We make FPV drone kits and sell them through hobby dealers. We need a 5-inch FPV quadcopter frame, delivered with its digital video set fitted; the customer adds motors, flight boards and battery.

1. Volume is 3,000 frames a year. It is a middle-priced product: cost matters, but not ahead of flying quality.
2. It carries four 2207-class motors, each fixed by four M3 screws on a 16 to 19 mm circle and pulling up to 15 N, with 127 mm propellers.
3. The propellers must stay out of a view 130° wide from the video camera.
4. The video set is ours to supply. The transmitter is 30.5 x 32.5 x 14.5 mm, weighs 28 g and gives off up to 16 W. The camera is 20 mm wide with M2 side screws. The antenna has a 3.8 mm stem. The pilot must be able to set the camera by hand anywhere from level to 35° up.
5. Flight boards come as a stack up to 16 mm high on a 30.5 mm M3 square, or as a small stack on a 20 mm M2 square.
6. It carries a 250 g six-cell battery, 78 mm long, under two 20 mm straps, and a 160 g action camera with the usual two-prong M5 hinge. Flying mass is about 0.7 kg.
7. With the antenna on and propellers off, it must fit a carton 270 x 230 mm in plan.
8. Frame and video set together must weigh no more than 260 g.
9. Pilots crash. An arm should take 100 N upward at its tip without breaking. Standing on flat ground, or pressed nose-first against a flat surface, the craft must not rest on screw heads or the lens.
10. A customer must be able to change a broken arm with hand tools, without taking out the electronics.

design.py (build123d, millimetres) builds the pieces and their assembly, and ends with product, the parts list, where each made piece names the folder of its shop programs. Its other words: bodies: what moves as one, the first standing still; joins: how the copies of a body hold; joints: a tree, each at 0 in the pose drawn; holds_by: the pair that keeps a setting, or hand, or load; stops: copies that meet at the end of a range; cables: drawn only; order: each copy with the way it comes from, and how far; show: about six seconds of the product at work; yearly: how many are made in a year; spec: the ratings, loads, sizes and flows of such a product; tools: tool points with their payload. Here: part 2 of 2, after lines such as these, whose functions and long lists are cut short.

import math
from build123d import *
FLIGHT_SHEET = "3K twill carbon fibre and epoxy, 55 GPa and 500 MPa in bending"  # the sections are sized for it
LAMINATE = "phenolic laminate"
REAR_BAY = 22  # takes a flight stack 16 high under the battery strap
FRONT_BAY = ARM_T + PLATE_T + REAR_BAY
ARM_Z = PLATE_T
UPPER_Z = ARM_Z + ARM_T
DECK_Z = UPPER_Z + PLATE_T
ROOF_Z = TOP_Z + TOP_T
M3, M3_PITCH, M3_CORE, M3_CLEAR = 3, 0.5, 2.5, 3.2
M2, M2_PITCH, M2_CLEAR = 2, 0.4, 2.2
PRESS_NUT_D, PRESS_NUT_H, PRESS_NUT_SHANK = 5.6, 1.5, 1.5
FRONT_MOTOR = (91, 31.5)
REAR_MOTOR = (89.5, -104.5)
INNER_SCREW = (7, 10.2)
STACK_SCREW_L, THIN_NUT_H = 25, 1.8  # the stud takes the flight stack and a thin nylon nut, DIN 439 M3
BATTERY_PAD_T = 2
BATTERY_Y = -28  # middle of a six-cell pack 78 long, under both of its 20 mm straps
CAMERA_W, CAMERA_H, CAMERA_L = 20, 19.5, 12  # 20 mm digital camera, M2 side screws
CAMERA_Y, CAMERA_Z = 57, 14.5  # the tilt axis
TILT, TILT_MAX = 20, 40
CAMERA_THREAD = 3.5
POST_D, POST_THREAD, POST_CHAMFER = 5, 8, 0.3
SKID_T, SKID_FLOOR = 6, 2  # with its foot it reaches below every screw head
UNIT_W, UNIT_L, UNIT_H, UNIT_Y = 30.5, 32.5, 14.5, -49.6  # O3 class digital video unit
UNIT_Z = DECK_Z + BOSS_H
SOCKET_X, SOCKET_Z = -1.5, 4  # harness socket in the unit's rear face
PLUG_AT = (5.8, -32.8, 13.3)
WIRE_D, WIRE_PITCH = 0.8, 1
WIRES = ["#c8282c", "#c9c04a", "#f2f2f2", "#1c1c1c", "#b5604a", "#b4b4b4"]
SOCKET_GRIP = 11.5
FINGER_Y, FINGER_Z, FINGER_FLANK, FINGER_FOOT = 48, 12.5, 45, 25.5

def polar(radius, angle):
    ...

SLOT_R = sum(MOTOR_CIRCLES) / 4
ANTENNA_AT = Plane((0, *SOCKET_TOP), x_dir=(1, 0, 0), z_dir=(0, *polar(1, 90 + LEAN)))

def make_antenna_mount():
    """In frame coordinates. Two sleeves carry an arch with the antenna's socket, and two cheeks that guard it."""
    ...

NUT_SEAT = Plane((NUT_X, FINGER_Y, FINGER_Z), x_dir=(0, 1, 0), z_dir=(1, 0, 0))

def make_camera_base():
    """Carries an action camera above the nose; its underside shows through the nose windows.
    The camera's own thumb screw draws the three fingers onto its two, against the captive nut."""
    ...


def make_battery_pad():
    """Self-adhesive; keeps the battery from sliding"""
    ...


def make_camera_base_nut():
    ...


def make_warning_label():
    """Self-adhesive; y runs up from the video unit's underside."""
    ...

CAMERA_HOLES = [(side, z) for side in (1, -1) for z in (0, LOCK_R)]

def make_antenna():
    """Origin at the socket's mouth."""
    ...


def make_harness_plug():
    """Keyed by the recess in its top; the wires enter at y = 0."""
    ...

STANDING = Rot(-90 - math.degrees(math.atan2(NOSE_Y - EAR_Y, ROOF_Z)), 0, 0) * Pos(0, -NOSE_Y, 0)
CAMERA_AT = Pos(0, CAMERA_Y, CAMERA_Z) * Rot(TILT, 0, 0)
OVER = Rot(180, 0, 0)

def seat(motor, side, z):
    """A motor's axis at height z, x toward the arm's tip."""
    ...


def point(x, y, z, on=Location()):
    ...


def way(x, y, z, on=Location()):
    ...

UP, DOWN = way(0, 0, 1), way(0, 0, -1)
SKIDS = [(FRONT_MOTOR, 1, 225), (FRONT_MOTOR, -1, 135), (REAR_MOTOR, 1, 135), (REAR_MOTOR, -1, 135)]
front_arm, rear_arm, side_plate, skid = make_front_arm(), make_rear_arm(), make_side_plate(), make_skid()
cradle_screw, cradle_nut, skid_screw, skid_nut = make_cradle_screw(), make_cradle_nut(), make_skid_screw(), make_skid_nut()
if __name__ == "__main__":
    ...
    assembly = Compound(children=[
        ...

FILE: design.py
        STANDING * Location(Plane((-UNIT_W / 2, UNIT_Y, UNIT_Z), x_dir=(0, -1, 0), z_dir=(-1, 0, 0))) * make_warning_label(),  # Warning label-1
        STANDING * Pos(*PLUG_AT) * make_harness_plug(),  # Harness plug-1
        STANDING * make_antenna_mount(),  # Antenna mount-1
        STANDING * Location(ANTENNA_AT) * make_antenna(),  # Antenna-1
        STANDING * Pos(0, 0, ROOF_Z) * make_camera_base(),  # Camera base-1
        STANDING * Pos(0, 0, ROOF_Z) * Location(NUT_SEAT) * make_camera_base_nut(),  # Camera base nut-1
        STANDING * Pos(0, 0, ROOF_Z) * make_battery_pad(),  # Battery pad-1
        *[seat(motor, side, ARM_Z) * skid for motor, side, _ in SKIDS],  # Skid
        *[seat(motor, side, ARM_Z - SKID_FLOOR) * Pos(*polar(SLOT_R, slot)) * OVER * skid_screw for motor, side, slot in SKIDS],  # Skid screw
        *[seat(motor, side, UPPER_Z) * Pos(*polar(SLOT_R, slot)) * skid_nut for motor, side, slot in SKIDS],  # Skid nut
    ])


# ================================================================ product
CARBON, BLUE, ANODISED, BLACK_STEEL = "#38383d plastic", "#74d4f2 plastic", "#1b1b1e anodised", "blackened steel"


def copies(piece, last, first=1):
    return [f"{piece}-{n}" for n in range(first, last + 1)]


def made(name, material, finish, **more):
    return {name: {"folder": name.lower().replace(" ", "_"), "material": material, "finish": finish, **more}}


def tapped(*spans):
    return [{"male": False, "d": M3, "pitch": M3_PITCH, "from": [0, 0, a], "to": [0, 0, b]} for a, b in spans]


def bought_standoff(length, grams):
    return {"bought": f"aluminium round standoff M3 x {length:g}, female-female, outside {POST_D}", "material": "aluminium",
            "finish": ANODISED, "grams": grams, "threads": tapped((0, POST_THREAD), (length, length - POST_THREAD))}


def lead(d, finish, *stations):
    return {"d": d, "finish": finish, "through": [["frame", point(*at), way(*towards)] for at, towards in stations]}


UNIT_FRONT, UNIT_REAR = UNIT_Y + UNIT_L / 2, UNIT_Y - UNIT_L / 2
FORE, AFT = (0, 1, 0), (0, -1, 0)
STEM_FOOT, STEM_WAY = ANTENNA_AT.offset(-SOCKET_GRIP).origin, tuple(-ANTENNA_AT.z_dir)
LEAD_Z = DECK_Z + 1.4  # of the camera's bundle
THRUST = 15  # newtons from each 2207 motor with its 5-inch propeller
BATTERY_KG, ACTION_CAMERA_KG, FLYING_KG = 0.25, 0.16, 0.7


def harness_wire(n):
    """From the unit's socket round under the unit, between the cradle's bosses, to the plug."""
    x, loop = (n - (len(WIRES) - 1) / 2) * WIRE_PITCH, 3
    z = UNIT_Z + SOCKET_Z
    return lead(WIRE_D, WIRES[n] + " plastic",
                ((SOCKET_X + x, UNIT_REAR + 0.5, z), AFT),
                ((SOCKET_X + x, UNIT_REAR - 0.5, z), AFT),
                ((SOCKET_X + x, UNIT_REAR - 0.5 - loop, z - loop), (0, 0, -1)),
                ((SOCKET_X + x, UNIT_REAR - 0.5, z - 2 * loop), FORE),
                ((1.5 + x, -56, z - 2 * loop), (0.25, 1, 0)),
                ((3 + x, -39, PLUG_AT[2]), FORE),
                ((PLUG_AT[0] + x, *PLUG_AT[1:]), FORE))


product = {
    "name": "5-inch deadcat FPV quadcopter frame",
    "yearly": 3000,
    "pieces": {
        **made("Lower plate", FLIGHT_SHEET, CARBON),
        **made("Upper plate", FLIGHT_SHEET, CARBON),
        **made("Top plate", LAMINATE, CARBON),
        **made("Nose bumper", LAMINATE, CARBON),
        **made("Arm key", LAMINATE, CARBON),
        **made("Front arm", FLIGHT_SHEET, CARBON),
        **made("Rear arm", FLIGHT_SHEET, CARBON),
        **made("Side plate", LAMINATE, CARBON),
        **made("Skid", "TPU", BLUE),
        **made("Video cradle", "TPU", BLUE),
        **made("Antenna mount", "TPU", BLUE),
        **made("Camera base", "TPU", BLUE),
        **made("Battery pad", "rubber", "black rubber"),
        **made("Camera damper", "silicone", "black rubber"),
        "Arm screw": {"bought": "ISO4762 M3x14", "finish": BLACK_STEEL},
        "Cone washer": {"bought": "aluminium cone washer for M3 cap screws, outside 9.5", "material": "aluminium", "finish": ANODISED, "grams": 0.34},
        "Press nut": {"bought": "knurled broaching nut M3 for laminate, hole 4.2", "material": "steel", "finish": "zinc steel", "grams": 0.27,
                      "threads": tapped((PRESS_NUT_H, -PRESS_NUT_SHANK))},
        "Front standoff": bought_standoff(FRONT_BAY, 1.1),
        "Rear standoff": bought_standoff(REAR_BAY, 0.8),
        "Standoff screw": {"bought": "ISO7380 M3x8", "finish": BLACK_STEEL},
        "Nose screw": {"bought": "ISO7380 M3x10", "finish": BLACK_STEEL},
        "Stack screw": {"bought": f"ISO10642 M3x{STACK_SCREW_L}", "finish": BLACK_STEEL},
        "Stack lock nut": {"bought": "ISO10511 M3", "finish": BLACK_STEEL},
        "Stack nut": {"bought": "thin nylon hexagon nut M3, DIN 439", "material": "PA6", "finish": "black plastic", "grams": 0.04,
                      "threads": tapped((0, THIN_NUT_H))},  # run down onto the lock nut until the boards are fitted
        "Camera base nut": {"bought": "ISO4032 M5"},
        "Skid screw": {"bought": "ISO7380 M3x12", "finish": BLACK_STEEL},
        "Skid nut": {"bought": "ISO10511 M3", "finish": BLACK_STEEL},
        "Cradle screw": {"bought": "ISO10642 M2x6", "finish": "#606066 zinc"},
        "Cradle nut": {"bought": "ISO4032 M2"},
        "Camera screw": {"bought": "ISO4762 M2x6 with thread lock patch", "finish": BLACK_STEEL},  # nylon, DIN 267-28: it bears resetting
        "Camera washer": {"bought": "ISO7089 M2"},
        "Video unit": {"bought": "digital HD video transmitter, O3 class, 7.4 to 26.4 V 16 W", "material": "aluminium",
                       "finish": "#26262a paint", "grams": 28},
        "Warning label": {"bought": "self-adhesive hot-surface warning label, ISO 7010 W017, 11 wide", "material": "PET",
                          "finish": "#f2c230 plastic", "grams": 0.01},
        "Camera": {"bought": "digital FPV camera module 20 mm, O3 class", "material": "aluminium", "finish": "#1c1c1f paint", "grams": 8.3,
                   "threads": [{"male": False, "d": M2, "pitch": M2_PITCH, "from": [side * CAMERA_W / 2, 0, z],
                                "to": [side * (CAMERA_W / 2 - CAMERA_THREAD), 0, z]} for side, z in CAMERA_HOLES]},
        "Antenna": {"bought": "dual-band antenna 2.4 and 5.8 GHz with two coaxial leads", "material": "ABS",
                    "finish": "#38383d plastic", "grams": 3},
        "Harness plug": {"bought": "six-way 1.0 mm pitch wire plug of the video harness", "material": "PA6",
                         "finish": "#ece8c8 plastic", "grams": 0.1},
    },
    "bodies": {"frame": ["Lower plate-1"],
               "camera": ["Camera-1", *copies("Camera damper", 2), *copies("Camera washer", 4), *copies("Camera screw", 4)]},
    # Arm, stack, standoff, nose and cradle screws go in with medium thread lock, which is not listed as a join
    "joins": [*[[nut_copy, "Upper plate-1", "press"] for nut_copy in copies("Press nut", 8)],
              ["Battery pad-1", "Top plate-1", "glue"],
              ["Video unit-1", "Video cradle-1", "clamp"],
              ["Warning label-1", "Video unit-1", "glue"],
              ["Camera base nut-1", "Camera base-1", "snap"],
              ["Antenna-1", "Antenna mount-1", "clamp"]],
    # The four motor seats are empty, as the frame is sold: the camera's tilt is its only axis.
    # Slacken the four camera screws, set the angle, and draw them up on the dampers again.
    "joints": [{"name": "camera tilt", "type": "hinge", "on": "frame", "moves": "camera", "at": point(0, CAMERA_Y, CAMERA_Z),
                "axis": [1, 0, 0], "range": [-TILT, TILT_MAX - TILT], "holds_by": ["Camera damper-1", "Side plate-1"]}],
    "stops": [{"joint": "camera tilt", "at": end, "between": ["Camera screw-2", "Side plate-1"]} for end in (-TILT, TILT_MAX - TILT)],
    # Supply: one rail, 7.4 to 26.4 V, 0.7 A on six cells, from the buyer's flight controller through the harness plug:
    #   red +, black ground, brown signal ground, white and grey serial lines, yellow receiver signal.
    # Video unit: fed by the harness. Camera: fed and read by the unit through its coaxial bundle.
    #   The bundle lies on the upper plate between the press nuts, under the place of the buyer's boards.
    #   Bundle and harness come with the unit; their spare length is tucked away and isn't drawn
    # Antenna: two coaxial leads from the unit. The frame has no motor, brake, fan or stop button.
    "cables": [
        {"d": 2.6, "finish": "black rubber", "through": [
            ["camera", point(0, -CAMERA_L / 2, 0, CAMERA_AT), way(*AFT, CAMERA_AT)],
            ["frame", point(4, 33, LEAD_Z - 1), way(0, -1, 0.15)],
            ["frame", point(0, INNER_SCREW[1], LEAD_Z), way(*AFT)],
            ["frame", point(-1.5, -INNER_SCREW[1], LEAD_Z), way(-0.1, -1, 0)],
            ["frame", point(-2.5, -20, LEAD_Z), way(*AFT)],
            ["frame", point(0, UNIT_FRONT, UNIT_Z + 3), way(0.25, -1, 0.4)]]},
        lead(1, "black rubber", (tuple(STEM_FOOT + (0.6, 0, 0)), STEM_WAY), ((-1.8, -77, 23), FORE), ((1, UNIT_REAR, 24), FORE)),
        lead(1, "black rubber", (tuple(STEM_FOOT - (0.6, 0, 0)), STEM_WAY), ((-6.8, -75, 22.5), FORE), ((-5, UNIT_REAR, 24), FORE)),
        *[harness_wire(n) for n in range(len(WIRES))],
    ],
    "tools": [{"on": "Battery pad-1", "at": point(0, BATTERY_Y, ROOF_Z + BATTERY_PAD_T), "payload_kg": BATTERY_KG},
              {"on": "Camera base-1", "at": point(0, FINGER_Y, ROOF_Z + FINGER_Z), "payload_kg": ACTION_CAMERA_KG}],
    "order": [
        {"put": ["Upper plate-1"]},
        {"put": copies("Press nut", 8), "from": UP, "travel": 10},
        {"put": copies("Stack screw", 4), "from": DOWN, "travel": 30},
        {"put": copies("Stack lock nut", 4), "from": UP, "travel": 25},
        {"put": copies("Stack nut", 4), "from": UP, "travel": 20},
        {"put": copies("Rear standoff", 4), "from": UP, "travel": 25},
        {"put": copies("Standoff screw", 4), "from": DOWN, "travel": 12},
        {"put": ["Front arm-1", "Rear arm-2"], "from": DOWN, "travel": 12},
        {"put": ["Front arm-2", "Rear arm-1"], "from": DOWN, "travel": 12},
        {"put": ["Arm key-1"], "from": DOWN, "travel": 12},
        {"put": ["Lower plate-1"], "from": DOWN, "travel": 10},
        {"put": copies("Cone washer", 8), "from": DOWN, "travel": 10},
        {"put": copies("Arm screw", 8), "from": DOWN, "travel": 20},
        {"put": copies("Front standoff", 4), "from": UP, "travel": 32},
        {"put": copies("Standoff screw", 6, 5), "from": DOWN, "travel": 15},
        {"put": ["Nose bumper-1"], "from": DOWN, "travel": 10},
        {"put": copies("Nose screw", 2), "from": DOWN, "travel": 15},
        {"group": "camera cage", "steps": [
            {"put": ["Camera-1"]},
            *[{"put": group, "from": [side, 0, 0], "travel": 10} for n, side in ((1, 1), (2, -1))
              for group in ([f"Camera damper-{n}"], [f"Side plate-{n}"], copies("Camera washer", 2 * n, 2 * n - 1),
                            copies("Camera screw", 2 * n, 2 * n - 1))]]},
        {"put": ["@camera cage"], "from": UP, "travel": 35},
        {"put": ["Antenna mount-1"], "from": UP, "travel": 25},
        {"group": "video bay", "steps": [
            {"put": ["Video cradle-1"]},
            {"put": copies("Cradle nut", 4), "from": UP, "travel": 25},
            {"put": ["Harness plug-1"], "from": way(*FORE), "travel": 10},  # its wires lie over the cradle's tie, under the unit
            {"put": ["Video unit-1"], "from": way(*AFT), "travel": 45},
            {"put": ["Warning label-1"], "from": [-1, 0, 0], "travel": 10}]},
        {"put": ["@video bay"], "from": UP, "travel": 30},
        {"put": copies("Cradle screw", 4), "from": DOWN, "travel": 10},
        {"put": ["Antenna-1"], "from": way(*ANTENNA_AT.z_dir), "travel": 15},
        {"put": ["Top plate-1"], "from": UP, "travel": 45},
        {"put": copies("Standoff screw", 10, 7), "from": UP, "travel": 45},
        {"group": "camera mount", "steps": [{"put": ["Camera base-1"]}, {"put": ["Camera base nut-1"], "from": [1, 0, 0], "travel": 10}]},
        {"put": ["@camera mount"], "from": UP, "travel": 10},
        {"put": copies("Nose screw", 6, 3), "from": UP, "travel": 30},
        {"put": ["Battery pad-1"], "from": UP, "travel": 25},
        {"put": copies("Skid", 4), "from": DOWN, "travel": 15},
        {"put": copies("Skid screw", 4), "from": DOWN, "travel": 20},
        {"put": copies("Skid nut", 4), "from": UP, "travel": 10},
    ],
    "show": [{"move": {"camera tilt": -TILT}, "seconds": 1.5}, {"move": {"camera tilt": TILT_MAX - TILT}, "seconds": 3},
             {"move": {"camera tilt": 0}, "seconds": 1.5}],
    "spec": {
        "grams": 240,  # an estimate: 200 g of frame with its soft parts, and 40 g of video set
        "volts": 22.2,
        "watts": 16,
        "mates": [["Front arm-1", "PCD 16"], ["Rear arm-1", "PCD 16"], ["Upper plate-1", "holes 30.5"], ["Upper plate-1", "holes 20"]],
        "loads": [{"on": f"{name}-1", "newtons": THRUST, "way": UP, "at": point(*motor, UPPER_Z)}
                  for name, motor in (("Front arm", FRONT_MOTOR), ("Rear arm", REAR_MOTOR))]
        + [{"on": "Top plate-1", "newtons": round(4 * THRUST * BATTERY_KG / FLYING_KG), "way": DOWN, "at": point(0, BATTERY_Y, ROOF_Z)}],
    },
}
